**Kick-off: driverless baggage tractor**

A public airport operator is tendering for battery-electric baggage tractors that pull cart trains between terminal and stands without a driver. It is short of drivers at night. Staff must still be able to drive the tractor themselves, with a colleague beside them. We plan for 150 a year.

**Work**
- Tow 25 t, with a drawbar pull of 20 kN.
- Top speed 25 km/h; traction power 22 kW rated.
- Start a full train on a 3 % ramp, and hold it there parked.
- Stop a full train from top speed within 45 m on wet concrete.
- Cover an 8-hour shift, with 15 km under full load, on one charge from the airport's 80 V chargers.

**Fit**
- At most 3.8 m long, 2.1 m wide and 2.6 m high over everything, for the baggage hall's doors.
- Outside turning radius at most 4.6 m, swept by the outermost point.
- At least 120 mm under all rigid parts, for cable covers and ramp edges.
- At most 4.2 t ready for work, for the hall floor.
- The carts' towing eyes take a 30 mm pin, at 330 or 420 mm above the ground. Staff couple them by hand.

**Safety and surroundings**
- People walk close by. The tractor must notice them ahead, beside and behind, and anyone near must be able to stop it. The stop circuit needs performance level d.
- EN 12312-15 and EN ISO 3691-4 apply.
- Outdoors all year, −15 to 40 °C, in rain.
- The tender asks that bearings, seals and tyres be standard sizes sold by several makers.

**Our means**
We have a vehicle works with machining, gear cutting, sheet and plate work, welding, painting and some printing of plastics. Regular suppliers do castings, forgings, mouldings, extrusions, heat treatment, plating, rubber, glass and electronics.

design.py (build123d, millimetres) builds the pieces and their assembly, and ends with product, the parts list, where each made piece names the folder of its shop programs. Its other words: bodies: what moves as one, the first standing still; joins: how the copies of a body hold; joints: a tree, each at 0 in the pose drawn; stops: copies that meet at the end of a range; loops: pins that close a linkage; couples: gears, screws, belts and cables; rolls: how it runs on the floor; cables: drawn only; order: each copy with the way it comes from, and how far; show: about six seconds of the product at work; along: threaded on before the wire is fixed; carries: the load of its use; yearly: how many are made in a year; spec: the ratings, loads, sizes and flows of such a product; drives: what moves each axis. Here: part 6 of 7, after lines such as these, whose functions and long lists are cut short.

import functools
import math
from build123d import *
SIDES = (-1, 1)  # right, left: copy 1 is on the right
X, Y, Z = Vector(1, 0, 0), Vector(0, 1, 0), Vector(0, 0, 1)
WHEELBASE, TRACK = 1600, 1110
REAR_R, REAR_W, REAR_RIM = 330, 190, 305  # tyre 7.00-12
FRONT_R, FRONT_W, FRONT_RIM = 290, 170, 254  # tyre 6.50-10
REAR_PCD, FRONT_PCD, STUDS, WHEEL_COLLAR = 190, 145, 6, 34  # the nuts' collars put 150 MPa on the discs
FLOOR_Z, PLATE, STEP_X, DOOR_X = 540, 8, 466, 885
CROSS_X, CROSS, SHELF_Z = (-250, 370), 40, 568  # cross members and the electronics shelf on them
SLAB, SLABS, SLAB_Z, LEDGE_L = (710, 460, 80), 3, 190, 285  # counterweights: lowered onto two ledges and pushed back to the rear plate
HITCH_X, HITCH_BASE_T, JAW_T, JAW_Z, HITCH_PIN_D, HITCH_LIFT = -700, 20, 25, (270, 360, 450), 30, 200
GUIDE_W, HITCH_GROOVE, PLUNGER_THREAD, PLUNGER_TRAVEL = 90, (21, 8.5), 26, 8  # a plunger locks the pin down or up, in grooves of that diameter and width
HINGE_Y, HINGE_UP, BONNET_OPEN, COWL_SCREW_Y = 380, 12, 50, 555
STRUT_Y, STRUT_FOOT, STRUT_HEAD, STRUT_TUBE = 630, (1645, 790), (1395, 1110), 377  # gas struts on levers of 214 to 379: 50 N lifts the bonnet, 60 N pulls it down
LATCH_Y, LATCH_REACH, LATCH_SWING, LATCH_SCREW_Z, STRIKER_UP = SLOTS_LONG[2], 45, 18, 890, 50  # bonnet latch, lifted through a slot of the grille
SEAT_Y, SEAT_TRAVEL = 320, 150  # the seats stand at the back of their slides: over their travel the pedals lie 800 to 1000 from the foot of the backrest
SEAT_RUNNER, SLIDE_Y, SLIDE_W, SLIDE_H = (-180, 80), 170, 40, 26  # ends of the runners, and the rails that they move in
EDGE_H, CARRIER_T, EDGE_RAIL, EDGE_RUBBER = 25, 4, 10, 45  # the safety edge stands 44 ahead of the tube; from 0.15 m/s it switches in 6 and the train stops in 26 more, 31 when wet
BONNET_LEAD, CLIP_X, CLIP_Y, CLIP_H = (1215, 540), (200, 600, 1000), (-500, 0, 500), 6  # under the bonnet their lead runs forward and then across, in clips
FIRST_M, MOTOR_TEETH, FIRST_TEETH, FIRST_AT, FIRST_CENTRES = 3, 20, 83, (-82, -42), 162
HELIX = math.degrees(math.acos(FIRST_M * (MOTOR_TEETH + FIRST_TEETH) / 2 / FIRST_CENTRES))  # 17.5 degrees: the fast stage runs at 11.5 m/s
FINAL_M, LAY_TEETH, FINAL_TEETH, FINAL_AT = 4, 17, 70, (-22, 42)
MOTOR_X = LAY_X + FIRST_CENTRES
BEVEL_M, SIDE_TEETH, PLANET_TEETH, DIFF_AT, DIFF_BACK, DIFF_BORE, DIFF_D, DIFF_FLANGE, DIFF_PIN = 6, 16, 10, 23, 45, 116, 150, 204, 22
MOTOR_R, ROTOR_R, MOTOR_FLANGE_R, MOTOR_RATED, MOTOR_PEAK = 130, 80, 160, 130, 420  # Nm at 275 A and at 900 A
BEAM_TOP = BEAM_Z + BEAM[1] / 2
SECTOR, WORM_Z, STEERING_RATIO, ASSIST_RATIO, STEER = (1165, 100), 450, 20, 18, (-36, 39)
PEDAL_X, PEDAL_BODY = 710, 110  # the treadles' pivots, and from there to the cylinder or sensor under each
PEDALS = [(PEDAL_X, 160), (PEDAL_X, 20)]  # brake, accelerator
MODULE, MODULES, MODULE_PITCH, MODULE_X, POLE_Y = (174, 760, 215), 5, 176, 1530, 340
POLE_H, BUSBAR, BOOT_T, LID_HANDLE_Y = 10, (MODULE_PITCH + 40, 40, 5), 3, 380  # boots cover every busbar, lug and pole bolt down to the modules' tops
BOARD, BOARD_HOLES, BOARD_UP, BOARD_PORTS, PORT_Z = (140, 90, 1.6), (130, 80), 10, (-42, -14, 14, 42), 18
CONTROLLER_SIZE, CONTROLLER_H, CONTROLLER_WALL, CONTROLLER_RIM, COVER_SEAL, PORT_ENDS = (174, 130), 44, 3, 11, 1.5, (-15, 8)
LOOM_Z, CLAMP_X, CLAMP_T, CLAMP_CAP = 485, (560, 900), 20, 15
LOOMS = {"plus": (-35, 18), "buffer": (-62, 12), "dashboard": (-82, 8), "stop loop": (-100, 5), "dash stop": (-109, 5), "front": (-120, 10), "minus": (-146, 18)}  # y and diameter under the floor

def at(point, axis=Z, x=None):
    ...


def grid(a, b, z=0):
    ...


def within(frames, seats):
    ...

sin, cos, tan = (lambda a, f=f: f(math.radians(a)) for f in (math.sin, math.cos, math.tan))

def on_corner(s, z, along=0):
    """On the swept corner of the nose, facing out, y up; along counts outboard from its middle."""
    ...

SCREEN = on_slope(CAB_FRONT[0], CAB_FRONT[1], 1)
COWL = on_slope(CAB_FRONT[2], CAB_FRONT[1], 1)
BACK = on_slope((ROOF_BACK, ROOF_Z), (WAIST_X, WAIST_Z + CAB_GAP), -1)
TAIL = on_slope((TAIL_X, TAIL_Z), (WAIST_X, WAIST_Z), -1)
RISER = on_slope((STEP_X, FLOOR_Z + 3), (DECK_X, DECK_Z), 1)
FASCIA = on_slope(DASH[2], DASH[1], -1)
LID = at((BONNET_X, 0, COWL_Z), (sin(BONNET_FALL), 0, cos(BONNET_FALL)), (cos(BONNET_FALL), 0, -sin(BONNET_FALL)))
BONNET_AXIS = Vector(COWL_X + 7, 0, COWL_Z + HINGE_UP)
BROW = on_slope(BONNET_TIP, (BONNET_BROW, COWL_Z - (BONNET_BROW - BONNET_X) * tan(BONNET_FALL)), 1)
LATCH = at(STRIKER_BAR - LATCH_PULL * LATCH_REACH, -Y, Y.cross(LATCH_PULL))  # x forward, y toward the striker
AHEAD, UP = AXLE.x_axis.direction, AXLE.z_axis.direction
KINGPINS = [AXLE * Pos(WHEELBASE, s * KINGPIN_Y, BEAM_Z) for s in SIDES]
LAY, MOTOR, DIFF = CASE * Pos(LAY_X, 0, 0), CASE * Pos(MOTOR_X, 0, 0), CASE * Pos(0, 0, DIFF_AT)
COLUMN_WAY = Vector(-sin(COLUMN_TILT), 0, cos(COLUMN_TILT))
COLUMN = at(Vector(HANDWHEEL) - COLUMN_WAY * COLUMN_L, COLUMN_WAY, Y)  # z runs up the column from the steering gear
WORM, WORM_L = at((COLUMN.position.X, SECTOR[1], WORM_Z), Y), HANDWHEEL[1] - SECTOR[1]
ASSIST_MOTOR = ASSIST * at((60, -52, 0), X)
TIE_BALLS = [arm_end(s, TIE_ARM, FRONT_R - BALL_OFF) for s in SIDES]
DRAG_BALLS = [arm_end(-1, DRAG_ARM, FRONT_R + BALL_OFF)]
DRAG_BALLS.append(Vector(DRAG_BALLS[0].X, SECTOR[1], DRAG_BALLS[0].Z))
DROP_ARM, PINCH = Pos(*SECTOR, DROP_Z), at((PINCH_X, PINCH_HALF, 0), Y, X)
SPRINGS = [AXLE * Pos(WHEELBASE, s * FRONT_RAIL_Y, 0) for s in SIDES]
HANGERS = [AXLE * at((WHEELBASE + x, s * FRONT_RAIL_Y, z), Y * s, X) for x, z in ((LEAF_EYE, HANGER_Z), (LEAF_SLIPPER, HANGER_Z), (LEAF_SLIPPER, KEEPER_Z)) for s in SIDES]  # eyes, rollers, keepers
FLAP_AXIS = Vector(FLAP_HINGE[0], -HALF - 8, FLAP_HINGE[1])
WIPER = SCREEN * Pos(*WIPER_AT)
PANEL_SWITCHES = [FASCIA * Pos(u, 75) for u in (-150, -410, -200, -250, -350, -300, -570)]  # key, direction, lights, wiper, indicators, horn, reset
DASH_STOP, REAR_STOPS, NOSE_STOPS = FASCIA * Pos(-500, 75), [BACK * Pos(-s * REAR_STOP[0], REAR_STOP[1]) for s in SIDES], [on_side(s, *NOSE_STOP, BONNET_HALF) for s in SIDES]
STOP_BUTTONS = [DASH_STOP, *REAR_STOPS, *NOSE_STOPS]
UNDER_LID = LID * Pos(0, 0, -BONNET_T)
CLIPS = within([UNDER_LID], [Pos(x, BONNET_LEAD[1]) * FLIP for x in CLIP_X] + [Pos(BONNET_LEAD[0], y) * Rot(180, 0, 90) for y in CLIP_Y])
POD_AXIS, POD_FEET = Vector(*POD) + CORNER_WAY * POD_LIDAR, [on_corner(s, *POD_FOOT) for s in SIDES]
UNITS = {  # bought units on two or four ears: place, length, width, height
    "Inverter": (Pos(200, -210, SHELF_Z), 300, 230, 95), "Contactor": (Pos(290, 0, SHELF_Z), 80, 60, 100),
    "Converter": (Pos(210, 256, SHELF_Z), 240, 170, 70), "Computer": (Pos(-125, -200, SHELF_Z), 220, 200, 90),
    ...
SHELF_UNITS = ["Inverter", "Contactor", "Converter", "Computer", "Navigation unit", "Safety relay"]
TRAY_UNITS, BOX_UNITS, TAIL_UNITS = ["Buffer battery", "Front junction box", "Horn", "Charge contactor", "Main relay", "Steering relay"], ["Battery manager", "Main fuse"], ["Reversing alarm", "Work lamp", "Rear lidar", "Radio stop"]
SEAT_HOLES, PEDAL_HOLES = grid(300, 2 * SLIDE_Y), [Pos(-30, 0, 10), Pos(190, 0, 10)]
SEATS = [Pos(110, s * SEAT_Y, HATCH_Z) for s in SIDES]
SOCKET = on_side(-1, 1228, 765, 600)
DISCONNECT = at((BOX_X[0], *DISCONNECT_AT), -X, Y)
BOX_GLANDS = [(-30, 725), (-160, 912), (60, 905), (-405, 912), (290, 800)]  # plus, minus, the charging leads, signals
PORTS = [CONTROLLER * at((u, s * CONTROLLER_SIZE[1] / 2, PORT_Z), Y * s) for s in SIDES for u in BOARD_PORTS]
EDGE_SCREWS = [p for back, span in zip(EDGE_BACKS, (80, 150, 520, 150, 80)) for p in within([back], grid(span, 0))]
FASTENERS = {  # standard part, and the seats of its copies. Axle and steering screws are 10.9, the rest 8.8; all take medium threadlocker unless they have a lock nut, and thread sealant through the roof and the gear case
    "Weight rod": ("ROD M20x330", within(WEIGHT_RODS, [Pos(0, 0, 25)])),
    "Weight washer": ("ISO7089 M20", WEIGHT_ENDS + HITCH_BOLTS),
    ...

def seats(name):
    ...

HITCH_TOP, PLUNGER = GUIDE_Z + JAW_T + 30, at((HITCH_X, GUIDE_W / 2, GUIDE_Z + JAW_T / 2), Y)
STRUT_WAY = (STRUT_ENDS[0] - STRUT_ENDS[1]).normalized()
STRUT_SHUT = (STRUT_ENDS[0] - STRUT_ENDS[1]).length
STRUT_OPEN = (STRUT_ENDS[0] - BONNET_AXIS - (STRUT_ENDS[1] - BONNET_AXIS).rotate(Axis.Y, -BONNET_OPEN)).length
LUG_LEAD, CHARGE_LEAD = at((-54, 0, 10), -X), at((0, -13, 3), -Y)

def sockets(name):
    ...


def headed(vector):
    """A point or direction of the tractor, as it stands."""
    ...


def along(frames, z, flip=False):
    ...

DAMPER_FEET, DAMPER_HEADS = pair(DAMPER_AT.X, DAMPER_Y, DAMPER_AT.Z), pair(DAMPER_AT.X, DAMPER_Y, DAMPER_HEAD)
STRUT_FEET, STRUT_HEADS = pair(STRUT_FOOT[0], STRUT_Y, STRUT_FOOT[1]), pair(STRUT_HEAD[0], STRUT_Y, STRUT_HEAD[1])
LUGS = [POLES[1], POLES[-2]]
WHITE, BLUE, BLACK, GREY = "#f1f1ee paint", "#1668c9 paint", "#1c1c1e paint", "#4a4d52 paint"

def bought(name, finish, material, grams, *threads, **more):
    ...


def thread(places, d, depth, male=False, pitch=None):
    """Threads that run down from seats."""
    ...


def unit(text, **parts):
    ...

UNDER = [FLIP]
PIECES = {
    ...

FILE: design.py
    **unit(f"driver's seat, vinyl, with seat switch, on locking slides, travel {SEAT_TRAVEL} in steps of 15", Seat=("#141414 plastic", "steel", 14000), Seat_slide=(BLACK, "steel", 2400, thread(within(SEAT_HOLES, UNDER), 8, 12))),
    "Windscreen": bought("laminated glass 6 mm, cut to size", "clear", "glass", 9200),
    "Rear window": bought("toughened glass 6 mm, cut to size", "clear", "glass", 7830),
    "Windscreen gasket": bought("H-section glazing rubber 24 x 16 for sheet 3 and glass 6, with its locking filler strip, EPDM", "black rubber", "rubber EPDM", 1200, flexible=True),
    "Rear gasket": bought("H-section glazing rubber 24 x 16 for sheet 3 and glass 6, with its locking filler strip, EPDM, rear length", "black rubber", "rubber EPDM", 1100, flexible=True),
    "Bonnet seal": bought("hollow bulb seal 15 x 19, EPDM", "black rubber", "rubber EPDM", 600),  # drawn solid and as the latched bonnet squeezes it, by a quarter
    "Bonnet grip": bought("finger grip 104 x 18, self-adhesive", "black plastic", "ABS", 15),
    "Cable clip": bought("self-adhesive cable clip 28 x 28 for a cable of 5", "black plastic", "PA6", 2.2),
    "Rack pad": bought("self-adhesive rubber pad 40 x 15", "black rubber", "rubber EPDM", 22),
    "Seam tape": bought("self-adhesive body seam tape 6 x 1", "#8d9298 rubber", "rubber EPDM", 1),
    "Nose moulding": bought("self-adhesive half-round body moulding 16 x 4, white", "#f1f1ee rubber", "rubber EPDM", 130),
    "Pod trim": bought("clip-on edge guard 20 x 12 for plate 8, blue", "#1668c9 rubber", "rubber EPDM", 170, flexible=True),
    "Flap pull": bought("finger pull 40 x 54, self-adhesive", "black plastic", "ABS", 15),
    **unit("pressure-sensitive safety edge 25 x 45, two channels, 24 V, clipped into its aluminium rail 25 x 10, bent to order", Safety_edge=("black rubber", "rubber EPDM", 1000),
           Edge_rail=(BLACK, "aluminium", 650, thread(along(EDGE_SCREWS, -CARRIER_T), 5, EDGE_RAIL))),
    "Mirror post": bought("mirror arm socket for 12 mm rod", "black plastic", "aluminium", 160, thread([at((0, 16, z), Y) for z in (-15, 15)], 6, 10)),
    "Inside mirror": bought("interior mirror with adhesive foot", "black plastic", "ABS", 250),
    "Wiper arm": bought("wiper arm 310 with blade 400", BLACK, "steel", 260),
    "Screen camera": bought("windscreen camera 24 V 3 W", "black plastic", "ABS", 200),
    "Pod camera": bought("camera 24 V 2 W, IP67, lens at the side", "black plastic", "aluminium", 150, thread(UNDER, 5, 12)),
    "Side camera": bought("camera 24 V 2 W, IP67", "black plastic", "aluminium", 160, thread(UNDER, 5, 12)),
    "Nose camera": bought("flange camera 24 V 2 W, IP67", "black plastic", "aluminium", 240),
    "Tail lamp": bought("LED tail and stop lamp 24 V 6 W in an angled housing", "#c0151c plastic", "PC", 250),
    "Antenna": bought("satellite survey antenna 140, 5 V, with its M10 mounting bush", "white plastic", "ASA", 450, thread(UNDER, 10, 20)),
    "Touch screen": bought("7 inch touch screen 24 V 8 W, CAN, with eight switch inputs", "black plastic", "ABS", 600),
    "Roof junction box": bought("sensor switch and fuse box 24 V 15 A", "dark grey plastic", "PC", 600, thread(grid(110, 0), 6, 12)),
    "Battery module": bought("LiFePO4 battery module 16 V 604 Ah with thermistors and cell protection", "#3c6fb0 plastic", "aluminium", 60000, thread(grid(0, 2 * POLE_Y, MODULE[2] + POLE_H), 8, 14)),
    "Cable lug": bought("crimp cable lug 95 mm2, M8", "tin", "copper", 60),
    "Busbar boot": bought("push-on insulating boot for a busbar 216 x 40, silicone, 1000 V", "#e8710a rubber", "silicone", 90, flexible=True),
    "Plus boot": bought("push-on insulating boot for a lug 95 mm2, one lead, silicone, 1000 V", "#c0151c rubber", "silicone", 32, flexible=True),
    "Minus boot": bought("push-on insulating boot for a lug 95 mm2, two leads, silicone, 1000 V", "black rubber", "silicone", 31, flexible=True),
    "Disconnect": bought("battery disconnect switch 96 V 600 A, studs under a cover", "red plastic", "PA6-GF30 V0", 700),
    "Charge socket": bought("charging socket 80 V 320 A with pilot and CAN contacts", "black plastic", "PA6-GF30 V0", 450),
    "Inverter": bought("traction inverter 80 V, 900 A peak, CAN, safe torque off, on its fan-cooled heat sink", "aluminium", "aluminium", 11000),
    "Contactor": bought("main contactor 80 V 600 A, coil 24 V, with precharge, a mirror contact and a 30 A fused tap on its supply side, studs under rubber boots", "black plastic", "PA6-GF30 V0", 1500),
    "Charge contactor": bought("charge contactor 80 V 400 A, coil 24 V, studs under rubber boots", "black plastic", "PA6-GF30 V0", 1200),
    "Converter": bought("isolated DC converter 80 V to 24 V, 1500 W, with an enable input, each outlet fused", "aluminium", "aluminium", 4000),
    "Safety relay": bought("emergency stop relay with standstill monitor 24 V, PL d, two monitored channels, encoder input, feedback loop, reset, instant outputs and outputs held until standstill, in a sealed case", "yellow plastic", "PC", 750),
    "Radio stop": bought("radio emergency stop receiver 24 V 3 W, PL d, two break contacts, with aerial, IP67", "yellow plastic", "PC", 450),
    "Main relay": bought("battery relay 24 V 150 A, two wake inputs, 30 s off-delay, sealed", "black plastic", "PA6-GF30 V0", 650),
    "Steering relay": bought("power relay 24 V 70 A with a mirror contact, sealed", "black plastic", "PA6-GF30 V0", 350),
    "Computer": bought("fanless driving computer 24 V 90 W with modem", BLACK, "aluminium", 5500),
    "Navigation unit": bought("satellite receiver with inertial unit 24 V 5 W", "#c9702a paint", "aluminium", 500),
    "Buffer battery": bought("sealed lead battery 24 V 26 Ah with fuse", "dark grey plastic", "ABS", 17000),
    "Front junction box": bought("sensor switch and fuse box 24 V 20 A, with the safety edge's relay", "dark grey plastic", "PC", 800),
    "Horn": bought("horn 24 V 40 W", "black plastic", "steel", 400),
    "Battery manager": bought("battery management and protection unit, 25 cells, CAN", "aluminium", "aluminium", 900),
    "Main fuse": bought("slow fuse 400 A 125 V in its covered holder", "white plastic", "PBT-GF30 V0", 500),
    "Brake unit": bought("electro-hydraulic brake unit 24 V 400 W, two circuits that the pedal can push through, CAN; it applies a set, stored pressure when its run line drops", "aluminium", "aluminium", 7000),
    "Reversing alarm": bought("reversing alarm 24 V 5 W", "black plastic", "PA6", 200),
    "Work lamp": bought("LED work and reversing lamp 24 V 18 W in an angled housing", "#dfe3e6 plastic", "aluminium", 450),
    "Rear lidar": bought("hemispherical short-range lidar 24 V 12 W, IP67", "#0c1420 plastic", "aluminium", 900),
    "Filter fan": bought("filter fan 150 x 150, 24 V 12 W, 120 m3/h, with rain louvre and gasket, IP55", "dark grey plastic", "ABS", 650),
    "Brake reservoir": bought("brake fluid reservoir 0.5 l, two chambers", "white plastic", "PP", 750),
    "Brake release": bought("twist-lock pull handle with Bowden cable", "red plastic", "PA6", 300),
}
PIECES["Rack front bar"]["folder"] = PIECES["Rack bar"]["folder"]
PIECES["Lid handle"]["folder"] = PIECES["Bonnet handle"]["folder"]


def n(name, *numbers):
    return [f"{name}-{k}" for k in numbers or (1,)]


def first(names):
    return [f"{name}-1" for name in names.split(", ")]


def every(name, count=None):
    return n(name, *range(1, (count or len(seats(name))) + 1))


def of_side(k, names):
    """The right (1) or left (2) copies of pieces that come in pairs."""
    return [f"{name}-{k}" for name in names.split(", ")]


def half_of(k, name):
    found = every(name)
    return found[:len(found) // 2] if k == 1 else found[len(found) // 2:]


def wheel_set(name, corner):
    return n(name, *range(STUDS * corner + 1, STUDS * (corner + 1) + 1))


HANDS = ((1, "right", -1), (2, "left", 1))
BODIES = {
    "frame": first("Rear rail, Floor"),
    "motor rotor": first("Motor rotor, Motor pinion, End washer, Pinion screw"),
    "layshaft": first("Layshaft, First wheel") + n("Layshaft bearing cone", 1, 2),
    "differential": first("Final wheel, Differential cup, Differential lid, Cross pin, Thrust block") + n("Half pin", 1, 2) + every("Differential screw") + n("Differential bearing cone", 1, 2)
    + every("Final wheel pin", 4) + every("Planet washer", 4) + n("Side washer", 1, 2),
    "rear planet": n("Planet", 1), "front planet": n("Planet", 2), "upper planet": n("Planet", 3), "lower planet": n("Planet", 4),
    "front axle": first("Beam") + every("Kingpin lug", 4) + every("Kingpin bush", 4) + every("Grease nipple", 4) + n("Lock stop", 1, 2) + every("U bolt", 4) + every("Clamp nut") + n("Damper lug", 3, 4) + n("Damper pin", 3, 4)
    + n("Thrust washer", 1, 2) + n("Kingpin shim", 1, 2) + n("Spring plate", 1, 2) + n("Leaf spring", 1),
    "left spring": n("Leaf spring", 2),
    "tie rod": first("Tie rod") + n("Rod end", 1, 2) + n("Link nut", 1, 2),
    "drag link": first("Drag link") + n("Rod end", 3, 4) + n("Link nut", 3, 4),
    "drop arm": first("Drop arm, Sector shaft, Drop arm bolt, Pinch bolt, Pinch nut") + n("End washer", 2) + of_side(4, "Rod end ball, Ball spacer, Ball bolt"),
    "steering column": first("Gear input, Column joint, Joint screw, Assist shaft, Column pin, Steering shaft, Handwheel, Handwheel washer, Handwheel screw"),
    "steering worm": first("Gear worm"), "assist rotor": first("Assist rotor"),
    "bonnet": first("Bonnet, Hinge bar, Bonnet rib, Bonnet handle, Striker, Striker plate") + n("Hinge screw", 5, 6, 7, 8) + n("Strut pin", 3, 4) + [c for k in (1, 2) for c in of_side(k, "Strut lug, Bonnet grip, Hinge strap")]
    + [c for k in (4, 5) for c in of_side(k, "Stop button, Stop button head, Switch nut")] + every("Cable clip", len(CLIPS)),
    "charge flap": first("Charge flap, Flap hinge leaf, Flap pull") + n("Flap screw", 3, 4) + every("Flap nut"),
    "bonnet latch": first("Latch hook"),
    "wiper": first("Wiper spindle, Wiper arm, Wiper nut"),
    "hitch pin": first("Hitch pin, Hitch collar, Collar pin, Hitch knob"), "hitch lock": first("Lock plunger"),
    "brake pedal": first("Brake pedal"), "accelerator pedal": first("Accelerator pedal"),
}

for k, hand, s in HANDS:
    BODIES[f"{hand} rear wheel"] = (of_side(k, "Side gear, Drive flange, Drive cap, Rear hub, Rear seal, Rear disc, Rear rim, Rear tyre") + first(f"{hand.title()} half shaft") + n("Rear bearing cup", k, k + 2)
                                    + half_of(k, "Drive screw") + half_of(k, "Rear disc screw") + wheel_set("Wheel stud", k - 1) + wheel_set("Wheel nut", k - 1))
    BODIES[f"{hand} knuckle"] = (of_side(k, "Knuckle, Steering arm, Front caliper plate, Front caliper, Kingpin, Kingpin lock, Thrust race, Inner bearing cone, Outer bearing cone, Front hub nut")
                                 + half_of(k, "Front caliper bolt") + [c for j in ((1, 3), (2,))[k - 1] for c in of_side(j, "Rod end ball, Ball spacer, Ball bolt")])
    BODIES[f"{hand} front wheel"] = (of_side(k, "Front hub, Front seal, Front disc, Front rim, Front tyre, Hub cap, Inner bearing cup, Outer bearing cup") + half_of(k, "Front disc screw")
                                     + wheel_set("Wheel stud", k + 1) + wheel_set("Wheel nut", k + 1))
    BODIES.update({f"{hand} {name.lower()}": n(name, k) for name in ("Damper tube", "Damper rod", "Strut tube", "Strut rod", "Seat")})


def joined(how, piece, others):
    return [[piece, other, how] for other in others]


JOINS = [
    *joined("weld", "Bulkhead-1", first("Floor, Tray, Gear plate, Right side plate, Left side plate")), *joined("weld", "Floor-1", first("Column bracket, Right side plate, Left side plate")),
    *joined("weld", "Tray-1", first("Nose, Socket bracket, Right side plate, Left side plate") + n("Damper lug", 1, 2)),
    *joined("weld", "Hitch base-1", every("Hitch jaw", 3) + first("Hitch guide")), *joined("press", "Collar pin-1", first("Hitch pin, Hitch collar")),
    *joined("weld", "Cab front-1", ["Roof-1", "Hinge bar-2"]), *joined("weld", "Cab back-1", first("Roof")), ["Front pillar-2", "Grab handle-1", "weld"],
    *joined("press", "Windscreen gasket-1", first("Cab front, Windscreen")), *joined("press", "Rear gasket-1", first("Cab back, Rear window")), *joined("glue", "Windscreen-1", first("Inside mirror, Screen camera")),
    *joined("weld", "Bonnet-1", first("Hinge bar, Bonnet rib, Bonnet handle, Striker plate")), ["Striker plate-1", "Striker-1", "weld"], *joined("glue", "Bonnet seal-1", first("Nose, Right side plate, Left side plate")),
    *[[clip, "Bonnet-1", "glue"] for clip in every("Cable clip", len(CLIPS))], ["Cab front-1", "Cowl grommet-1", "press"], *joined("glue", "Nose moulding-1", first("Nose, Right side plate, Left side plate")),
    ["Floor mat-1", "Floor-1", "glue"], *joined("glue", "Seat deck-1", n("Hatch gasket", 1, 2)), ["Flap pull-1", "Charge flap-1", "glue"], ["Seam tape-1", "Cab front-1", "glue"], ["Lid gasket-1", "Battery rim-1", "glue"],
    *joined("weld", "Roof-1", every("Rack foot", 4)), *joined("glue", "Roof-1", n("Rack pad", 1, 2)), ["Gear plate-1", "Front rail-2", "weld"],
    *[[wall, plate, "weld"] for wall in n("Mast face", 1, 2) + n("Mast cheek", 1, 2) for plate in first("Mast base, Mast top")],
    *joined("weld", "Bumper shelf-1", first("Bumper tube, Bumper back") + every("Bumper gusset", 4)), *joined("weld", "Bumper back-1", every("Bumper gusset", 4)), ["Edge carrier-1", "Bumper tube-1", "weld"],
    *joined("weld", "Beam-1", every("Kingpin lug", 4) + n("Damper lug", 3, 4) + n("Lock stop", 1, 2)), *[[f"Kingpin bush-{k}", f"Kingpin lug-{k}", "press"] for k in range(1, 5)],
    ["Drop arm-1", "Sector shaft-1", "clamp"], *joined("press", "Column pin-1", first("Assist shaft, Steering shaft")),
    ["Column tube-1", "Column flange-1", "weld"], ["Column bush-1", "Column tube-1", "press"], *joined("weld", "Battery box-1", first("Battery back, Battery front")),
    *joined("weld", "Battery rim-1", first("Battery box, Battery back, Battery front")),
    *joined("weld", "Battery lid-1", n("Lid handle", 1, 2)), *[[f"Busbar-{k}", f"Busbar boot-{k}", "press"] for k in range(1, MODULES)], ["Cable lug-1", "Plus boot-1", "press"], ["Cable lug-2", "Minus boot-1", "press"],
    *joined("press", "Motor half-1", every("Case dowel")), *joined("press", "Bumper tube-1", n("Tube plug", 1, 2)),
    *joined("weld", "Stay seat-1", ["Floor-1", "Rear rail-2"]), ["Torque stay-1", "Stay foot-1", "weld"],
    *[[pin, piece, "press"] for pin in every("Final wheel pin", 4) for piece in first("Final wheel, Differential cup")],
    # Every flange of the drive axle is closed on a bead of anaerobic sealant
    *joined("glue", "Motor half-1", first("Cover half, Tube flange, Motor stator")), ["Cover half-1", "Tube flange-2", "glue"],
    *[join for k in (1, 2) for join in joined("glue", f"Drive flange-{k}", of_side(k, "Rear hub, Drive cap"))],
    *joined("press", "Battery back-1", every("Battery grommet") + first("Battery vent")), *joined("press", "Nose-1", every("Nose grommet")), ["Roof-1", "Roof grommet-1", "press"], ["Seat deck-1", "Deck grommet-1", "press"],
    *[[plate, grommet, "press"] for plate, grommet in zip(first("Tray, Bulkhead, Floor, Bulkhead"), every("Plate grommet"))],
    *[[f"{plate}-1", f"{plate} trim-1", "press"] for plate in ("Bulkhead", "Tray", "Shelf")],
]
for k, hand, s in HANDS:
    plate, tube = f"{hand.title()} side plate-1", f"{hand.title()} axle tube-1"
    JOINS += [
        *joined("weld", f"Rear rail-{k}", first("Rear plate, Bulkhead, Floor") + n("Cross member", 1, 2) + of_side(k, "Axle seat, Weight ledge, Rear liner")),
        *joined("weld", f"Front rail-{k}", first("Bulkhead, Tray, Nose, Axle guard") + of_side(k, "Front liner, Arch gusset") + of_side(k, "Spring hanger, Slipper hanger")),
        *joined("weld", plate, first("Rear plate, Tail panel, Nose") + of_side(k, "Rear liner, Front liner, Arch gusset, Strut block") + n("Cab ledge", k, k + 2)),
        *joined("weld", f"Cab side-{k}", first("Cab front, Cab back, Roof") + of_side(k, "Front pillar, Rear pillar, Header")),
        *joined("weld", f"Front pillar-{k}", of_side(k, "Header, Cab foot") + first("Dashboard")), *joined("weld", f"Rear pillar-{k}", n("Header", k) + n("Cab foot", k + 2) + first("Roof bow")), [f"Header-{k}", "Roof bow-2", "weld"],
        [f"Cab side-{k}", f"Camera grommet-{k}", "press"], *joined("press", f"Rack rail-{k}", n("Rail plug", k, k + 2)),
        *[[f"{plate}-{k}", grommet, "press"] for plate, grommet in zip(("Rear rail", "Front rail", "Seat hatch", "Pod roof"), n("Rail grommet", k, k + 2) + of_side(k, "Seat grommet, Pod grommet"))],
        *joined("press", f"Front pillar-{k}", n("Rivet nut", 2 * k - 1, 2 * k)), *joined("press", f"Mast bar-{k}", n("Rivet nut", 2 * k + 3, 2 * k + 4)),
        ["Bonnet rib-1", f"Strut lug-{k}", "weld"], ["Bonnet-1", f"Bonnet grip-{k}", "glue"],
        *joined("weld", f"Rack rail-{k}", first("Rack bar, Rack front bar, Antenna bar") + n("Mast bar", 1, 2)),
        *joined("weld", f"Pod floor-{k}", of_side(k, "Pod wall, Pod foot")), *joined("weld", f"Pod wall-{k}", of_side(k, "Pod roof, Pod foot")), [f"Pod roof-{k}", f"Pod trim-{k}", "press"], [f"Pod wall-{k}", f"Post grommet-{k}", "press"],
        *joined("weld", tube, of_side(k, "Tube flange, Saddle, Rear caliper plate")), *joined("weld", f"Knuckle-{k}", of_side(k, "Steering arm, Front caliper plate")),
        *joined("press", f"Rear hub-{k}", n("Rear bearing cup", k, k + 2) + n("Rear seal", k) + wheel_set("Wheel stud", k - 1)),
        *joined("press", f"Front hub-{k}", of_side(k, "Inner bearing cup, Outer bearing cup, Front seal, Hub cap") + wheel_set("Wheel stud", k + 1)),
        *joined("press", ("Motor half-1", "Cover half-1")[k - 1], of_side(k, "Layshaft bearing cup, Differential bearing cup")),
        ["Layshaft-1", f"Layshaft bearing cone-{k}", "press"], [("Differential lid-1", "Differential cup-1")[k - 1], f"Differential bearing cone-{k}", "press"],
    ]


def hinge(name, on, point, axis, moves=None, **more):
    return {"name": name, "type": "hinge", "on": on, "moves": moves or name, "at": headed(point), "axis": headed(axis), **more}


def slide(name, on, point, axis, ends, **more):
    return {"name": name, "type": "slide", "on": on, "moves": name, "at": headed(point), "axis": headed(axis), "range": ends, **more}


def loop(a, b, point, axis, **more):
    return {"between": [a, b], "at": headed(point), "axis": headed(axis), **more}


SPRING_SWING, PLANET_WAYS = 6, {"rear": -X, "front": X, "upper": Z, "lower": -Z}
JOINTS = [
    hinge("traction", "frame", DIFF.position, Y, "differential"),
    hinge("layshaft", "frame", LAY.position, Y), hinge("motor rotor", "frame", MOTOR.position, Y),
    *[hinge(f"{name} planet", "differential", DIFF.position, way) for name, way in PLANET_WAYS.items()],
    hinge("front suspension", "frame", HANGERS[0].position, Y, "front axle", range=[-SPRING_SWING, SPRING_SWING], flexes="Leaf spring-1", holds_by="load"),
    hinge("left spring", "frame", HANGERS[1].position, Y, range=[-SPRING_SWING, SPRING_SWING], flexes="Leaf spring-2", holds_by="load"),
    hinge("steering", "frame", DROP_ARM.position, Z, "drop arm", range=STEER),  # 40 degrees at the inner wheel, just short of the lock stops: 3.25 m turning radius
    hinge("steering worm", "frame", WORM.position, Y), hinge("steering column", "frame", COLUMN.position, COLUMN_WAY), hinge("assist rotor", "frame", ASSIST_MOTOR.position, ASSIST_MOTOR.z_axis.direction),
    {"name": "drag link", "type": "ball", "on": "drop arm", "moves": "drag link", "at": headed(DRAG_BALLS[1]), "axis": Z, "range": {"tilt": [-12, 12], "lean": [-12, 12], "turn": [-50, 50]}},
    hinge("bonnet", "frame", BONNET_AXIS, -Y, range=[0, BONNET_OPEN], holds_by=["Strut tube-1", "Strut rod-1"], after={"bonnet latch": LATCH_SWING}),
    hinge("bonnet latch", "frame", LATCH.position, -Y, range=[0, LATCH_SWING], holds_by=first("Latch base, Latch hook")),
    hinge("charge flap", "frame", FLAP_AXIS, Z, range=[0, 110], holds_by=first("Flap hinge base, Flap hinge leaf")),
    hinge("wiper", "frame", WIPER.position, SCREEN.z_axis.direction, range=[0, 80]),
    slide("hitch pin", "frame", (HITCH_X, 0, JAW_Z[2]), Z, [0, HITCH_LIFT], holds_by=first("Lock plunger, Hitch pin"), after={"hitch lock": PLUNGER_TRAVEL}),
    slide("hitch lock", "frame", PLUNGER.position, Y, [0, PLUNGER_TRAVEL], holds_by=first("Hitch lock, Lock plunger")),
    *[hinge(name, "frame", (*p, FLOOR_Z + 24), Y, range=[0, 12], holds_by=[f"{base}-1", f"{name.capitalize()}-1"]) for name, base, p in zip(("brake pedal", "accelerator pedal"), ("Brake cylinder", "Accelerator base"), PEDALS)],
]
LOOPS = [loop("drag link", "right knuckle", DRAG_BALLS[0], UP, type="ball"), loop("tie rod", "left knuckle", TIE_BALLS[1], UP),
         loop("left spring", "front axle", (SPRINGS[1] * Pos(0, 0, BEAM_TOP - 3)).position, UP)]
for k, hand, s in HANDS:
    JOINTS += [
        hinge(f"{hand} rear wheel", "differential", (0, s * TRACK / 2, REAR_R), Y),
        hinge(f"{hand} kingpin", "front axle", KINGPINS[k - 1].position, UP, f"{hand} knuckle"),
        hinge(f"{hand} front wheel", f"{hand} knuckle", (WHEELBASE, s * TRACK / 2, FRONT_R), Y),
        hinge(f"{hand} damper tube", "front axle", DAMPER_FEET[k - 1].position, Y), slide(f"{hand} damper rod", f"{hand} damper tube", DAMPER_HEADS[k - 1].position, Z, [-50, 34]),
        hinge(f"{hand} strut tube", "bonnet", STRUT_HEADS[k - 1].position, Y), slide(f"{hand} strut rod", f"{hand} strut tube", STRUT_FEET[k - 1].position, STRUT_WAY, [0, STRUT_OPEN - STRUT_SHUT]),
        slide(f"{hand} seat", "frame", (SEATS[k - 1] * Pos(0, 0, SLIDE_H)).position, X, [0, SEAT_TRAVEL], holds_by=of_side(k, "Seat slide, Seat")),
    ]
    LOOPS += [loop(f"{hand} damper rod", "frame", DAMPER_HEADS[k - 1].position, Y), loop(f"{hand} strut rod", "frame", STRUT_FEET[k - 1].position, Y)]
JOINTS.append(hinge("tie rod", "right knuckle", TIE_BALLS[0], UP))

COUPLES = [
    {"follows": "layshaft", "drive": "traction", "ratio": -FINAL_TEETH / LAY_TEETH, "between": first("Layshaft, Final wheel")},
    {"follows": "motor rotor", "drive": "layshaft", "ratio": -FIRST_TEETH / MOTOR_TEETH, "between": first("Motor pinion, First wheel")},
    *[{"follows": f"{name} planet", "drive": "left rear wheel", "ratio": -SIDE_TEETH / PLANET_TEETH, "between": [f"Planet-{k}", "Side gear-2"]} for k, name in enumerate(PLANET_WAYS, 1)],
    {"follows": "right rear wheel", "drive": "front planet", "ratio": PLANET_TEETH / SIDE_TEETH, "between": ["Side gear-1", "Planet-2"]},
    {"follows": "steering worm", "drive": "steering", "ratio": STEERING_RATIO, "between": first("Gear worm, Sector shaft"), "unit": True},
    {"follows": "steering column", "drive": "steering worm", "ratio": -1, "between": first("Gear input, Gear worm"), "unit": True},
    {"follows": "assist rotor", "drive": "steering column", "ratio": ASSIST_RATIO, "between": first("Assist rotor, Assist shaft"), "unit": True},
]


def put(what, way=None, travel=300, path=()):
    names = what if isinstance(what, list) else [what] if what.startswith("@") else first(what)
    return {"put": names, **({"from": headed(way).normalized(), "travel": travel} if way is not None else {}), **({"path": [headed(move) for move in path]} if path else {})}


def one_by_one(names, way, travel=300):
    return [put([name], way, travel) for name in names]


def both(name, travel=300, start=1):
    """A right and a left copy, each from its own side."""
    return [put(n(name, start + k), Y * s, travel) for k, s in enumerate(SIDES)]


def screwed(name, names=None, then=(), travel=0):
    """Fasteners, each along its own axis; those that point the same way go in one step. then: the rest of a crooked way."""
    kind, ways = FASTENERS[name][0], {}
    travel = travel or (float(kind.split("x")[1]) + 3 if "x" in kind else 35)
    for copy, seat in zip(every(name), seats(name)):
        if names is None or copy in names:
            ways.setdefault(tuple(round(v, 4) for v in seat.z_axis.direction), []).append(copy)
    return [put(found, path=[Vector(way) * travel, *then]) if then else put(found, way, travel) for way, found in ways.items()]


def round_the_tube(k):
    """The bolts of an axle tube's flange, each from its own side."""
    places = dict(zip(every("Tube bolt"), seats("Tube bolt")))
    return [step for name in half_of(k, "Tube bolt") for step in screwed("Tube bolt", [name], [Vector(places[name].position.X, 0, places[name].position.Z - REAR_R) * 7])]


def group(name, *steps):
    return {"group": name, "steps": list(steps)}


def out_of(place):
    return place.z_axis.direction


def bearing_set(name, k):
    return of_side(k, f"{name} bearing cup, {name} bearing cone")


def link_steps(name, piece, ends):
    return group(name, put(piece), *[step for j, s in zip(ends, SIDES) for step in (put(n("Link nut", j), Y * s, 40), put(of_side(j, "Rod end, Rod end ball"), Y * s, 60))])


def roller_steps(k, travel):
    return [group(f"roller {k}", put(n("Spring roller", k)), put(n("Roller sleeve", k), Y, 70)), put(f"@roller {k}", -Z, travel)]


def stop_steps(*numbers):
    return [step for k in numbers for step in (put(of_side(k, "Stop button, Stop button head"), out_of(STOP_BUTTONS[k - 1]), 100), put(n("Switch nut", k), -out_of(STOP_BUTTONS[k - 1]), 55))]


BRAKE_UNIT_SCREWS = every("Unit screw")[-4:-2]
PIN_WAY_OUT = lambda s: [Y * s * 22, Z * (980 - STRUT_HEAD[1]), X * (1262 - STRUT_HEAD[0]), Y * (-50 - s * (STRUT_Y + 20)), Z * -1000]
CHASSIS = [
    put("Rear rail"), put(n("Cross member", 1, 2), Y), put(n("Rear rail", 2), Y), put(n("Axle seat", 1, 2) + n("Weight ledge", 1, 2), -Z), put("Rear plate", -X), put("Bulkhead", X), put("Gear plate", X), put("Floor", Y, 1400), put("Stay seat", -Z, 400), put("Column bracket", -X),
    *both("Rear liner"), put(n("Front rail", 1, 2), X), put(n("Spring hanger", 1, 2) + n("Slipper hanger", 1, 2) + first("Axle guard"), -Z), *both("Arch gusset", 500), *both("Front liner", 500), put("Tray", Z), put(n("Damper lug", 1, 2), -Z, 500),
    put("Socket bracket", Z), put("Right side plate", -Y), put("Left side plate", Y), put("Nose", X, 400), put("Tail panel", -X), put(every("Cab ledge", 4), Z), put(n("Strut block", 1, 2), Z),
    put("Plate grommet", Z), put(n("Plate grommet", 2, 4), X + Z, 500), put(n("Plate grommet", 3), -Z, 400), *[put(n("Nose grommet", k), path=[out_of(on_corner(s, 0)) * -25, Z * 300]) for k, hand, s in HANDS],
    put("Bulkhead trim", path=[X * 14, Z * -400]), put("Tray trim", Z, 400), *[put(n("Rail grommet", j), path=[Y * -s * 30, Z * -900]) for k, hand, s in HANDS for j in (k, k + 2)],
    put(n("Loom block", 1, 2), -Z, 400), put(n("Loom cap", 1, 2), -Z, 400), *screwed("Loom washer", travel=400), *screwed("Loom screw", travel=400),
    group("hitch", put("Hitch base"), put(every("Hitch jaw", 3) + first("Hitch guide"), -X), put("Hitch collar", -X, 120),
          put("Hitch pin", Z, 560), put("Collar pin", Y, 120), put("Hitch knob", Z, 40), put("Hitch lock, Lock plunger", Y, 60)),
    *[put([name], path=[X * (185 - k * SLAB[2]), Z * 380, X * 60, Z * 700]) for k, name in enumerate(every("Counterweight", SLABS))], *screwed("Weight rod"),
    put("@hitch", -X), *screwed("Weight washer"), *screwed("Weight nut"), *screwed("Hitch bolt"),
]
AXLES = []
for k, hand, s in HANDS:
    out = Y * s
    AXLES += [
        group(f"{hand} tube", put(f"{hand.title()} axle tube"), put(n("Tube flange", k), -out, 40), put(n("Saddle", k), Z, 100), put(n("Rear caliper plate", k), out, 220)),
        group(f"{hand} rear hub", put(n("Rear hub", k)), put(wheel_set("Wheel stud", k - 1), -out, 170), put(bearing_set("Rear", k), -out, 60), put(bearing_set("Rear", k + 2), out, 60), put(n("Rear seal", k), -out, 30),
              put(n("Rear disc", k), -out, 30), *screwed("Rear disc screw", half_of(k, "Rear disc screw"))),
        group(f"{hand} front hub", put(n("Front hub", k)), put(wheel_set("Wheel stud", k + 1), -out, 140), put(bearing_set("Inner", k), -out, 60), put(bearing_set("Outer", k), out, 60), put(n("Front seal", k), -out, 30),
              put(n("Front disc", k), -out, 30), *screwed("Front disc screw", half_of(k, "Front disc screw"))),
        group(f"{hand} knuckle", put(n("Knuckle", k)), put(n("Steering arm", k), -AHEAD, 40), put(n("Front caliper plate", k), AHEAD, 40), put(of_side(k, "Thrust washer, Thrust race"), UP, 30)),
    ]
AXLES += [
    group("motor", put("Motor stator, Motor rotor, Parking brake"), put("Motor pinion", Y, 60), put("End washer", Y, 20), *screwed("Pinion screw")),
    # The taper roller bearings come apart: cones are pressed onto their shafts and cups into their halves, each against an anvil, so no force passes through the rollers
    group("layshaft", put("Layshaft"), put("First wheel", -Y, 110), *both("Layshaft bearing cone", 40)),
    group("differential", put("Differential cup"), put(n("Side washer", 2), -Y, 120), put(n("Side gear", 2), -Y, 120), put(every("Planet washer", 4), -Y, 100),
          put(every("Planet", 4), -Y, 100), put("Thrust block", -Y, 100), put("Cross pin", X, 160),
          put("Half pin", Z, 70), put(n("Half pin", 2), -Z, 70), put("Side gear", -Y, 80), put("Final wheel", -Y, 80),
          put("Side washer", -Y, 40), put("Differential lid", -Y, 40), put(every("Final wheel pin", 4), Y, 60), *screwed("Differential screw"), put(n("Differential bearing cone", 2), Y, 40)),
    group("cover half", put("Cover half"), put("Layshaft shim, Differential shim", -Y, 140), put(of_side(2, "Layshaft bearing cup, Differential bearing cup"), -Y, 140)),
    group("torque stay", put("Torque stay"), put("Stay foot", X, 60)),
    link_steps("tie rod", "Tie rod", (1, 2)), link_steps("drag link", "Drag link", (3, 4)),
    group("drive axle", put("Motor half"), put(every("Case dowel"), Y, 30), put("Layshaft bearing cup, Differential bearing cup", Y, 140),
          put("Differential bearing cone", Y, 140),  # the first wheel reaches over it; an anvil through the axle tube's bore backs it as the differential is pressed in
          put("@layshaft", Y, 140), put("@differential", path=[Y * 30, X * -20, Y * 210]), put("@cover half", Y, 140), *screwed("Case screw"), put(n("Oil plug", 1, 2) + first("Vent plug"), Y, 20),
          *[step for k, hand, s in HANDS for step in (
              put(f"@{hand} tube", Y * s, 30), *round_the_tube(k), put(f"@{hand} rear hub", Y * s, 180), put(n("Rear hub nut", k), Y * s, 40), put(f"{hand.title()} half shaft", Y * s, 800),
              put(n("Drive flange", k), Y * s, 40), put(n("Drive cap", k), Y * s, 20), *screwed("Drive screw", half_of(k, "Drive screw")), put(n("Rear caliper", k), -X, 120))],
          {**put("@motor", -Y, 120), "lead": math.pi * FIRST_M * MOTOR_TEETH / sin(HELIX), "at": headed(MOTOR.position)},
          *screwed("Motor bolt"), *screwed("Rear caliper bolt"), put("@torque stay", Y, 30), *screwed("Stay bolt"),
          put(every("Isolator", 5), Z, 30), put(every("Isolator", 10)[5:], -Z, 24), put(every("Isolator sleeve", 5), Z, 80)),
    put("@drive axle", -Z, 500), *[put(n("Isolator washer", 2 * k - 1), path=[Z * -15, Y * -s * 30, Z * -400]) for k, hand, s in HANDS], put(n("Isolator washer", 2, 4, 5), -Z, 200), *screwed("Saddle bolt"),
    put("Steering gear, Sector shaft, Gear worm, Gear input", -Z, 400), *screwed("Gear bolt"),
    put(n("Bump stop", 1, 2), -Z, 60), *roller_steps(1, 100), *roller_steps(2, 100), put(n("Hanger shim", 5, 6, 7, 8), -Z, 100), *screwed("Spring bolt", n("Spring bolt", 3, 4)), *screwed("Spring nut", n("Spring nut", 3, 4)),
    put("Drop arm", path=[[0, 0, -22], [150, 0, 0], [0, 0, -200]]), put(n("End washer", 2), -Z, 150), *screwed("Drop arm bolt"),
    *screwed("Pinch bolt", then=[Z * -200]), *screwed("Pinch nut", then=[Z * -200]),
    put("Brake unit", -Z, 320), *screwed("Unit screw", BRAKE_UNIT_SCREWS), put("Belly plate", -Z, 100), *screwed("Belly bolt"),
    group("steering axle", put("Beam"), put(n("Kingpin lug", 1, 2), -UP, 40), put(n("Kingpin lug", 3, 4), UP, 40), put(n("Damper lug", 3, 4), AHEAD, 40), *both("Lock stop", 150),
          *[put(n("Kingpin bush", j + k), path=[UP * way * 30, Y * s * 80]) for j, way in ((0, 1), (2, -1)) for k, hand, s in HANDS],
          *[put(f"@{hand} knuckle", Y * s, 150) for k, hand, s in HANDS], *both("Kingpin shim", 150), put(n("Kingpin", 1, 2), UP, 160), *screwed("Kingpin lock"), put(every("Grease nipple", 4), AHEAD, 20),
          *[step for k, hand, s in HANDS for step in (put(f"@{hand} front hub", Y * s, 140), put(n("Front hub nut", k), Y * s, 40), put(n("Hub cap", k), Y * s, 20))],
          put(n("Front caliper", 1, 2), AHEAD, 120), *screwed("Front caliper bolt"), put(n("Ball spacer", 1, 2), -UP, 30), put("@tie rod", -UP, 100), *screwed("Ball bolt", n("Ball bolt", 1, 2)),
          put(n("Leaf spring", 1, 2), UP, 60), put(every("U bolt", 4), -UP, 200), put(n("Spring plate", 1, 2), UP, 60), *screwed("Clamp nut"), put(n("Ball spacer", 3), UP, 30)),
    put("@steering axle", -Z, 400), put(every("Hanger shim", 4), -Z, 400), *screwed("Spring bolt", n("Spring bolt", 1, 2)), *screwed("Spring nut", n("Spring nut", 1, 2)),
    *roller_steps(3, 250), *roller_steps(4, 250), put(n("Hanger shim", 9, 10, 11, 12), -Z, 250),
    *screwed("Spring bolt", n("Spring bolt", 5, 6)), *screwed("Spring nut", n("Spring nut", 5)), *screwed("Spring nut", n("Spring nut", 6), [Y * -120, Z * -400]),
    put(n("Ball spacer", 4), path=[[0, 0, 10], [0, -60, 0], [0, 0, -200]]), put("@drag link", path=[[0, 0, 8], [0, -420, 0]]), *screwed("Ball bolt", n("Ball bolt", 3), [Y * -500]), *screwed("Ball bolt", n("Ball bolt", 4), [X * 110, Z * -400]),
    *[put(of_side(k, "Damper tube, Damper rod"), path=[Y * -s * 25, Z * -700]) for k, hand, s in HANDS], put(n("Damper pin", 1, 3), Y, 55), put(n("Damper pin", 2, 4), -Y, 55),
]
ELECTRICS = [
    group("controller", put("Controller case"), *[put(every(name, len(PORTS))[4 * k - 4:4 * k], Y * s * way, 20) for name, way in (("Port socket", 1), ("Port nut", -1)) for k, hand, s in HANDS],
          put("Control board", Z, 50), *screwed("Board screw"), put("Cover gasket", Z, 20), put("Controller cover", Z, 20), *screwed("Cover screw")),
    put("Shelf", Z, 600), put("Shelf trim", Z, 600), *screwed("Shelf screw"), put(first(", ".join(SHELF_UNITS + TRAY_UNITS)), Z, 600), put("@controller", Z, 600), put(first(", ".join(TAIL_UNITS)) + n("Tail lamp", 1, 2) + n("Filter fan", 1, 2), out_of(TAIL), 80),
    *screwed("Fan screw"), put("Brake reservoir", Z, 400), *screwed("Reservoir screw"),
    *screwed("Unit screw", set(every("Unit screw")) - set(BRAKE_UNIT_SCREWS)), *screwed("Tail lamp screw"), put("Charge socket", -Y, 200), *screwed("Socket screw"),
    put("Latch base, Latch hook", path=[X * -40, Z * 200]), *screwed("Latch screw", then=[Z * 100]),
    put("Nose camera", X, 80), *screwed("Nose camera screw"), *[put(of_side(k, "Headlamp, Headlamp lens"), out_of(on_corner(s, 0)), 80) for k, hand, s in HANDS], *screwed("Headlamp screw"),
    *[step for k, hand, s in HANDS for step in (
        group(f"{hand} pod", put(n("Pod floor", k)), put(n("Pod foot", k), -out_of(on_corner(s, 0)), 30), put(n("Pod wall", k), Z, 40), put(n("Pod roof", k), Z, 40), put(of_side(k, "Pod trim, Pod grommet, Pod camera"), Z, 30),
              put(n("Post grommet", k), out_of(on_corner(s, 0)), 160), *screwed("Pod camera screw", n("Pod camera screw", k)),
              put(of_side(k + 1, "Lidar, Lidar window"), path=[Z * 6, out_of(on_corner(s, 0)) * 200]), *screwed("Pod lidar screw", n("Pod lidar screw", k))),
        put(f"@{hand} pod", out_of(on_corner(s, 0)), 150))], *screwed("Pod screw"),
    group("bumper", put("Bumper tube"), put("Bumper shelf", Z, 30), put("Bumper back", Z, 30), put(every("Bumper gusset", 4), Z, 60), put("Edge carrier", -Z, 40),
          put("Edge rail, Safety edge", X, 500), *screwed("Edge screw"), put(n("Tube plug", 1, 2), -X, 30)), put("@bumper", X, 500), *screwed("Bumper bolt"),
    group("battery box", put("Battery box"), put("Battery back", -X, 30), put("Battery front", X, 30), put("Battery rim", Z, 30), put(first("Disconnect, Battery vent") + every("Battery grommet"), -X, 60),
          *screwed("Disconnect screw"), *screwed("Disconnect nut")), put("@battery box", Z, 400),
    put(every("Battery module", MODULES) + first(", ".join(BOX_UNITS)), Z, 400), *screwed("Module screw"), *screwed("Box unit screw"), put(every("Busbar", MODULES - 1) + n("Cable lug", 1, 2), Z, 150), *screwed("Pole bolt"),
    put(every("Busbar boot", MODULES - 1) + first("Plus boot, Minus boot"), Z, 200),
    put("Lid gasket", Z, 150), *screwed("Lid washer"), group("battery lid", put("Battery lid"), put(n("Lid handle", 1, 2), Z, 30)), put("@battery lid", Z, 150), *screwed("Lid screw"),
]
BODYWORK = [
    put("Seat deck", path=[(X + Z) * 10, X * 375, Z * 900]), *screwed("Deck screw"), put(first("Deck grommet") + n("Hatch gasket", 1, 2), Z, 400), put("Brake release", out_of(RISER), 100), *screwed("Release screw"),
    put("Column joint", COLUMN_WAY, 600), *screwed("Joint screw", then=[COLUMN_WAY * 600]), put("Assist housing, Assist shaft, Assist rotor", COLUMN_WAY, 400), *screwed("Assist bolt", then=[X * -300, Z * 900]),
    put("Floor mat", Z, 600), put("Brake cylinder, Brake pedal", Z, 600), put("Accelerator base, Accelerator pedal", Z, 600), *screwed("Pedal screw", then=[Y * -70, Z * 600]),
    put("Steering shaft", COLUMN_WAY, 60), put("Column pin", path=[Y * 40, Z * 900]),
    group("column", put("Column flange"), put("Column tube", COLUMN_WAY, 30), put("Column bush", COLUMN_WAY, 40)), put("@column", COLUMN_WAY, 800), *screwed("Column screw"),
    put("Handwheel", COLUMN_WAY, 60), put("Handwheel washer", COLUMN_WAY, 80), *screwed("Handwheel screw"),
    put(every("Cab mount", 4), Z, 60),
    group("rack", put("Rack rail"), put(first("Rack bar, Rack front bar, Antenna bar") + n("Mast bar", 1, 2), Y, 40), put(n("Rack rail", 2), Y, 40), put(n("Rail plug", 1, 2), -X, 20), put(n("Rail plug", 3, 4), X, 20),
          put(n("Rivet nut", 5, 6, 7, 8) + n("Antenna", 1, 2), Z, 30), *screwed("Antenna bolt", travel=45)),
    group("mast", put("Mast base"), put(n("Mast cheek", 1, 2), Z, 40), put("Mast face", X, 60), put(n("Mast face", 2), -X, 60), put("Mast top", Z, 30), put("Lidar, Lidar window", Z, 30), *screwed("Lidar screw")),
    group("cab", put("Front pillar"), put("Header", -X, 60), put("Rear pillar", -X, 60), put(n("Roof bow", 1, 2) + first("Dashboard"), Y, 60), put(n("Header", 2), Y, 60), put(n("Front pillar", 2), Y, 60),
          put(n("Rear pillar", 2), Y, 60), put(every("Cab foot", 4), -Z, 40), put("Grab handle", -X, 150), *both("Cab side", 60), group("cowl", put("Cab front"), put(n("Hinge bar", 2), -out_of(COWL), 200), *screwed("Cowl screw"), put("Cowl grommet", X, 20)),
          put("@cowl", X, 300), put("Cab back", -X, 200), put("Roof", Z, 60), put(every("Rack foot", 4), Z, 30), put(first("Roof grommet") + n("Rack pad", 1, 2), Z, 30), *[put(n("Rivet nut", 2 * k - 1, 2 * k), Y * s, 30) for k, hand, s in HANDS],
          put("Roof junction box", -Z, 1000), *screwed("Roof box screw"), put("Wiper motor, Wiper spindle", path=[out_of(SCREEN) * -60, Z * -60, X * -400, Y * -1400]), *screwed("Wiper screw"),
          put(first("Touch screen, Key switch, Direction switch") + every("Dash switch", 3) + every("Dash button", 2), out_of(FASCIA), 100), *stop_steps(1, 2, 3),
          put(every("Switch nut", len(STOP_BUTTONS + PANEL_SWITCHES))[len(STOP_BUTTONS):], -out_of(FASCIA), 55), *screwed("Screen screw"), *screwed("Screen nut"),
          *both("Camera grommet", 20), *both("Side camera", 60), *screwed("Side camera screw"), *both("Camera hood", 90), *[step for k, hand, s in HANDS for step in screwed("Hood screw", half_of(k, "Hood screw"), [Y * -s * 100, X * 400, Y * s * 400])],
          put("Beacon base, Beacon lens", out_of(BACK), 60), *screwed("Beacon screw"),
          put("Seam tape", out_of(SCREEN), 60), put("Windscreen gasket", out_of(SCREEN), 60), group("screen", put("Windscreen"), put("Inside mirror, Screen camera", -out_of(SCREEN), 30)), put("@screen", out_of(SCREEN), 150),
          put("Rear gasket", out_of(BACK), 60), put("Rear window", out_of(BACK), 60), put("Wiper arm", out_of(SCREEN), 40), *screwed("Wiper nut"),
          *both("Mirror post", 40), *screwed("Mirror screw"), put(n("Mirror arm", 1, 2), -Z, 120), *screwed("Mirror lock"), put(every("Mirror nut"), Z, 40), *[put(of_side(k, "Mirror, Mirror glass"), Z, 40) for k in (1, 2)]),
    put("@cab", Z, 700), *screwed("Cab bolt"), put("@rack", Z, 60), *screwed("Rack screw", travel=45), put("@mast", Z, 60), *screwed("Mast screw"),
    *[step for k, hand, s in HANDS for step in (
        group(f"{hand} seat", put(n("Seat hatch", k)), put(n("Seat grommet", k), Z, 30), put(of_side(k, "Seat slide, Seat"), Z, 30), *screwed("Seat bolt", half_of(k, "Seat bolt"))),
        put(f"@{hand} seat", path=[Z * 12, X * 200, Z * 216, Y * s * 1100]))],
    *screwed("Hatch screw", n("Hatch screw", 1, 2, 5, 6), [Z * 700, X * 500, Y * -1400]), *screwed("Hatch screw", n("Hatch screw", 3, 4, 7, 8), [Z * 700, X * -108, Y * -1400]),
    put("Bonnet seal", Z, 200),
    group("bonnet", put("Bonnet"), put("Hinge bar, Bonnet rib", -out_of(LID), 250), put(n("Strut lug", 1, 2), -out_of(LID), 250), *one_by_one(first("Striker plate, Striker"), -out_of(BROW), 250), put("Bonnet handle", Z, 30), *both("Bonnet grip", 20),
          *stop_steps(4, 5), put(every("Cable clip", len(CLIPS)), -out_of(LID), 250)),
    *[put(of_side(k, "Strut tube, Strut rod"), Z, 300) for k in (1, 2)], put(n("Strut pin", 1), Y, 30), put(n("Strut pin", 2), -Y, 30),
    {**put("@bonnet", Z, 300), "aside": {"Latch hook-1": headed(X * -16)}}, *[put(n("Strut pin", k + 2), path=PIN_WAY_OUT(s)) for k, hand, s in HANDS], *[put(of_side(k, "Hinge base, Hinge strap"), (1, 0, 2), 100) for k in (1, 2)], *screwed("Hinge screw"),
    group("flap", put("Charge flap"), put("Flap pull, Flap hinge base, Flap hinge leaf", -Y, 40), *screwed("Flap screw", n("Flap screw", 3, 4)), *screwed("Flap nut")), put("@flap", -Y, 40), *screwed("Flap screw", n("Flap screw", 1, 2)),
    *both("Sill cover", 40), *screwed("Sill screw"), put("Nose moulding", X, 800), put("Placard", X, 120), *screwed("Placard screw"), put(n("Mud flap", 1, 2), -X, 40), put(n("Flap strip", 1, 2), -X, 40), *screwed("Mud flap screw"),
    *[put(of_side(k, f"{end} rim, {end} tyre"), Y * s, 260) for end in ("Rear", "Front") for k, hand, s in HANDS], *screwed("Wheel nut"),
]

# Rails. 80 V from the pack (25 cells, 604 Ah): pole, slow fuse 400 A, disconnect, contactor, inverter, on 95 mm2; 275 A rated, 900 A for seconds.
# Charging: socket, charge contactor, the disconnect's load side and so the same fuse, on 95 mm2. The plug's pilot wakes the 24 V rail and bars driving; the battery manager closes the contactor and leads the charger by CAN.
# 24 V from the converter (62 A). Its 19 A come from the fused tap ahead of the main contactor and return to the inverter's minus stud, both on 10 mm2.
# The buffer battery joins it only through the main relay; key or pilot close that relay, and it enables the converter. Key off: nothing draws.
# On 24 V: steering assist 34 A, through the steering relay, and brake unit 17 A, on 10 mm2; control board, computer, fans and the two junction boxes on fused feeds.
# On the board: 10 A for all; behind it 3 A for the tail's lamps and alarm, 2 A for computer and dashboard, and self-resetting fuses for the run line and the accelerator, so no short outside takes the safety relay's supply.
# 5 V from the control board for its logic and the accelerator, and from the navigation unit for the antennas.
# Traction motor: three phases and an encoder lead from the inverter; the encoder's second lead goes to the safety relay. Parking brake and contactor coil: outputs of the control board, fed from that relay's held output.
# Steering motor and brake unit: their own drivers, on CAN. Headlamps, indicators, horn, beacon, wiper and the charge contactor's coil: fused switches in the junction boxes.
# Tail and stop lamps: one output of the board, dimmed for tail light; reversing alarm and work lamp: another.
# Lidars and cameras: power and Ethernet from the junction boxes, Ethernet on to the computer, which feeds the rear lidar itself.
# The driver's seat switch, the key's two modes and the direction switch: inputs of the board. The passenger's: an input of the computer. Lights, wiper, indicators and horn: inputs of the screen, which sends them on CAN.
# Stop loop: two channels from the safety relay through the five stop buttons, the radio stop and the safety edge's relay. Opening either takes the inverter's torque off and drops the brake unit's run line, so all four discs brake.
# Steering relay, main contactor and parking brake hang on the held outputs: the computer keeps the train on its path, and the pack clamps the motor's 141 V at top speed.
# These fall once the encoder has stood still for 12 s, longer than the longest stop (10.2 s, wet), so that locked wheels can't pass for standstill. If the discs fail, the board closes the parking brake sooner.
# The reset button restarts the relay only if the mirror contacts of contactor and steering relay, each on a lead to its feedback loop, show both open.
POWER, PIPE = "#e8710a rubber", "zinc steel"
BRAKE_BODY, ACCELERATOR_BODY = (Pos(x + PEDAL_BODY, y, FLOOR_Z) for x, y in PEDALS)


def cable(d, *way, finish="black rubber", ends_on=("frame", 0)):
    """Straight legs with bends of a little over three diameters. ends_on: the body that carries the last points, and how many."""
    points, (body, count) = [Vector(p) for p in way], ends_on
    legs = [(b - a).normalized() for a, b in zip(points, points[1:])]
    backs = [0, *[3.4 * d * tan(a.get_angle(b) / 2) for a, b in zip(legs, legs[1:])], 0]
    through = []
    for k, (a, b, leg) in enumerate(zip(points, points[1:], legs)):
        through += [["frame" if j < len(points) - count else body, headed(p), headed(leg)] for j, p in ((k, a + leg * backs[k]), (k + 1, b - leg * backs[k + 1]))]
    return {"d": d, "finish": finish, "through": through}


def spot(place, x=0, y=0, z=0):
    return (place * Pos(x, y, z)).position


def stud(name, k, rise=0):
    """On top of one of a unit's sockets."""
    return spot(UNITS[name][0], *sockets(name)[k], UNITS[name][3] + 14 + rise)


def plug(name, k, rise=40):
    return [stud(name, k), stud(name, k, rise)]


def port(s, k, out=20):
    """Out of a socket of the controller; where a loom branches, it does so behind its plug."""
    return [spot(PORTS[k + len(BOARD_PORTS) * (s > 0)], z=PORT_ENDS[1] + z) for z in (0, out)]


def under_floor(name, back, front):
    """Through both clamps."""
    return [(x, LOOMS[name][0], LOOM_Z) for x in (back, front)]


def forward(name, x, top):
    """From over the shelf down behind the seat wall, under the floor and up through the battery tray."""
    return [(404, LOOMS[name][0], 700), *under_floor(name, 404, x), (x, LOOMS[name][0], top)]


def to_pod(s, up, out):
    """Through the nose and the pod's foot."""
    return [spot(POD_FEET[s > 0], 0, up, z) for z in (-55, out)]


def across_nose(s, k, x, z, back=0):
    """From the front junction box to one side, ahead of the battery."""
    start = stud("Front junction box", k) + Vector(-back, 4 * s)
    return [start, (start.X, start.Y, z), (x, start.Y, z), *[(x, 430, z)] * (s > 0)]


def under_bonnet(x, y, drop=CLIP_H):
    return spot(UNDER_LID, x, y, -drop)


# The stop loop runs beside the bonnet's hinge line, where opening only twists it, then forward under the rib to the left button, and across to the right one
ALONG_BONNET = [under_bonnet(30, 480, 28), *[under_bonnet(x, BONNET_LEAD[1], drop) for x, drop in ((30, 28), (130, CLIP_H), (300, CLIP_H), (345, 35), (405, 35), (450, CLIP_H), (1100, CLIP_H))],
                *[spot(NOSE_STOPS[1], 0, -4, z) for z in (-90, -47)]]
ACROSS_BONNET = [p for button, s in zip(NOSE_STOPS, SIDES) for p in (spot(button, 0, 4, -47), spot(button, 0, 4, -75), under_bonnet(BONNET_LEAD[0], s * BONNET_LEAD[1]))[::-s]]
CABLES = [
    *[cable(4, spot(socket, z=PORT_ENDS[0]), spot(socket, z=BOARD[1] / 2 - 3 - CONTROLLER_SIZE[1] / 2) + Z * (BOARD_UP + 4 - PORT_Z)) for socket in PORTS],

    cable(18, spot(LUGS[0] * LUG_LEAD), (1410, POLE_Y, 919), (1410, 200, 880), stud("Main fuse", 0, 132), stud("Main fuse", 0), finish=POWER),
    cable(18, stud("Main fuse", 1), stud("Main fuse", 1, 102), spot(DISCONNECT, -29, 0, -28), finish=POWER),
    cable(18, spot(DISCONNECT, 29, 0, -28), (1400, -30, 855), (1400, *BOX_GLANDS[0]), (1272, *BOX_GLANDS[0]), *under_floor("plus", 1272, 406), (406, -35, 691), stud("Contactor", 0, 9), finish=POWER),
    cable(18, stud("Contactor", 1, 9), (225, 15, 691), (225, -130, 686), stud("Inverter", 5, 9), finish=POWER),
    cable(18, spot(LUGS[1] * LUG_LEAD), (2145, -POLE_Y, 919), (1990, *BOX_GLANDS[1]), (1258, *BOX_GLANDS[1]), *under_floor("minus", 1258, 406), (406, -162, 686), stud("Inverter", 4, 9), finish=POWER),
    *[cable(18, stud("Inverter", 2 - k, 9), (x, stud("Inverter", 2 - k).Y, 690), (x, -45, 720), (x, -45, 505), (x, y, 465), (185, y, 385), finish=POWER) for k, (x, y) in enumerate(((170, -200), (140, -165), (110, -130)))],
    cable(18, spot(SOCKET, 11, 0, -50), (1239, -485, 765), (1345, -485, 865), *plug("Charge contactor", 1, 71)[::-1], finish=POWER),
    cable(18, *plug("Charge contactor", 0, 111), (1185, -570, 905), (1185, *BOX_GLANDS[2]), (1432, *BOX_GLANDS[2]), spot(DISCONNECT, 20, -21, -28), finish=POWER),
    cable(18, spot(SOCKET, -11, 0, -50), (1217, -490, 765), (1217, *BOX_GLANDS[3]), (2185, *BOX_GLANDS[3]), spot(LUGS[1] * CHARGE_LEAD), finish=POWER),
    cable(4, spot(SOCKET, 0, -16, -50), (1228, -520, 749), (1200, -440, 720), (1200, 270, 720), *[(x, BOX_GLANDS[4][0], BOX_GLANDS[4][1] - 6) for x in (1290, 1350)], stud("Battery manager", 1) + X * -5),
    cable(4, spot(SOCKET, -5, -18, -50), (1223, -522, 747), (1195, -440, 714), (1195, 300, 714), (1250, 450, 720), (1640, 450, 720), spot(UNITS["Main relay"][0], -30, -52, 40)),
    cable(4, stud("Front junction box", 0) + X * -9, (2110, -600, 775), (2050, -600, 690), (1520, -600, 690), spot(UNITS["Charge contactor"][0], 40, -10, 45)),
    cable(4, (MOTOR_X, -40, REAR_R + MOTOR_R - 8), (MOTOR_X, -40, 475), (CROSS_X[1], -40, 490), (CROSS_X[1], -40, SHELF_Z - PLATE - CROSS), finish="tin"),
    cable(10, *plug("Contactor", 0, 90), *plug("Converter", 0, 120)[::-1], finish=POWER),
    cable(10, *plug("Converter", 4, 135), (262, 270, 787), (262, 0, 787), (275, -162, 700), stud("Inverter", 4) + X * -9, finish=POWER),
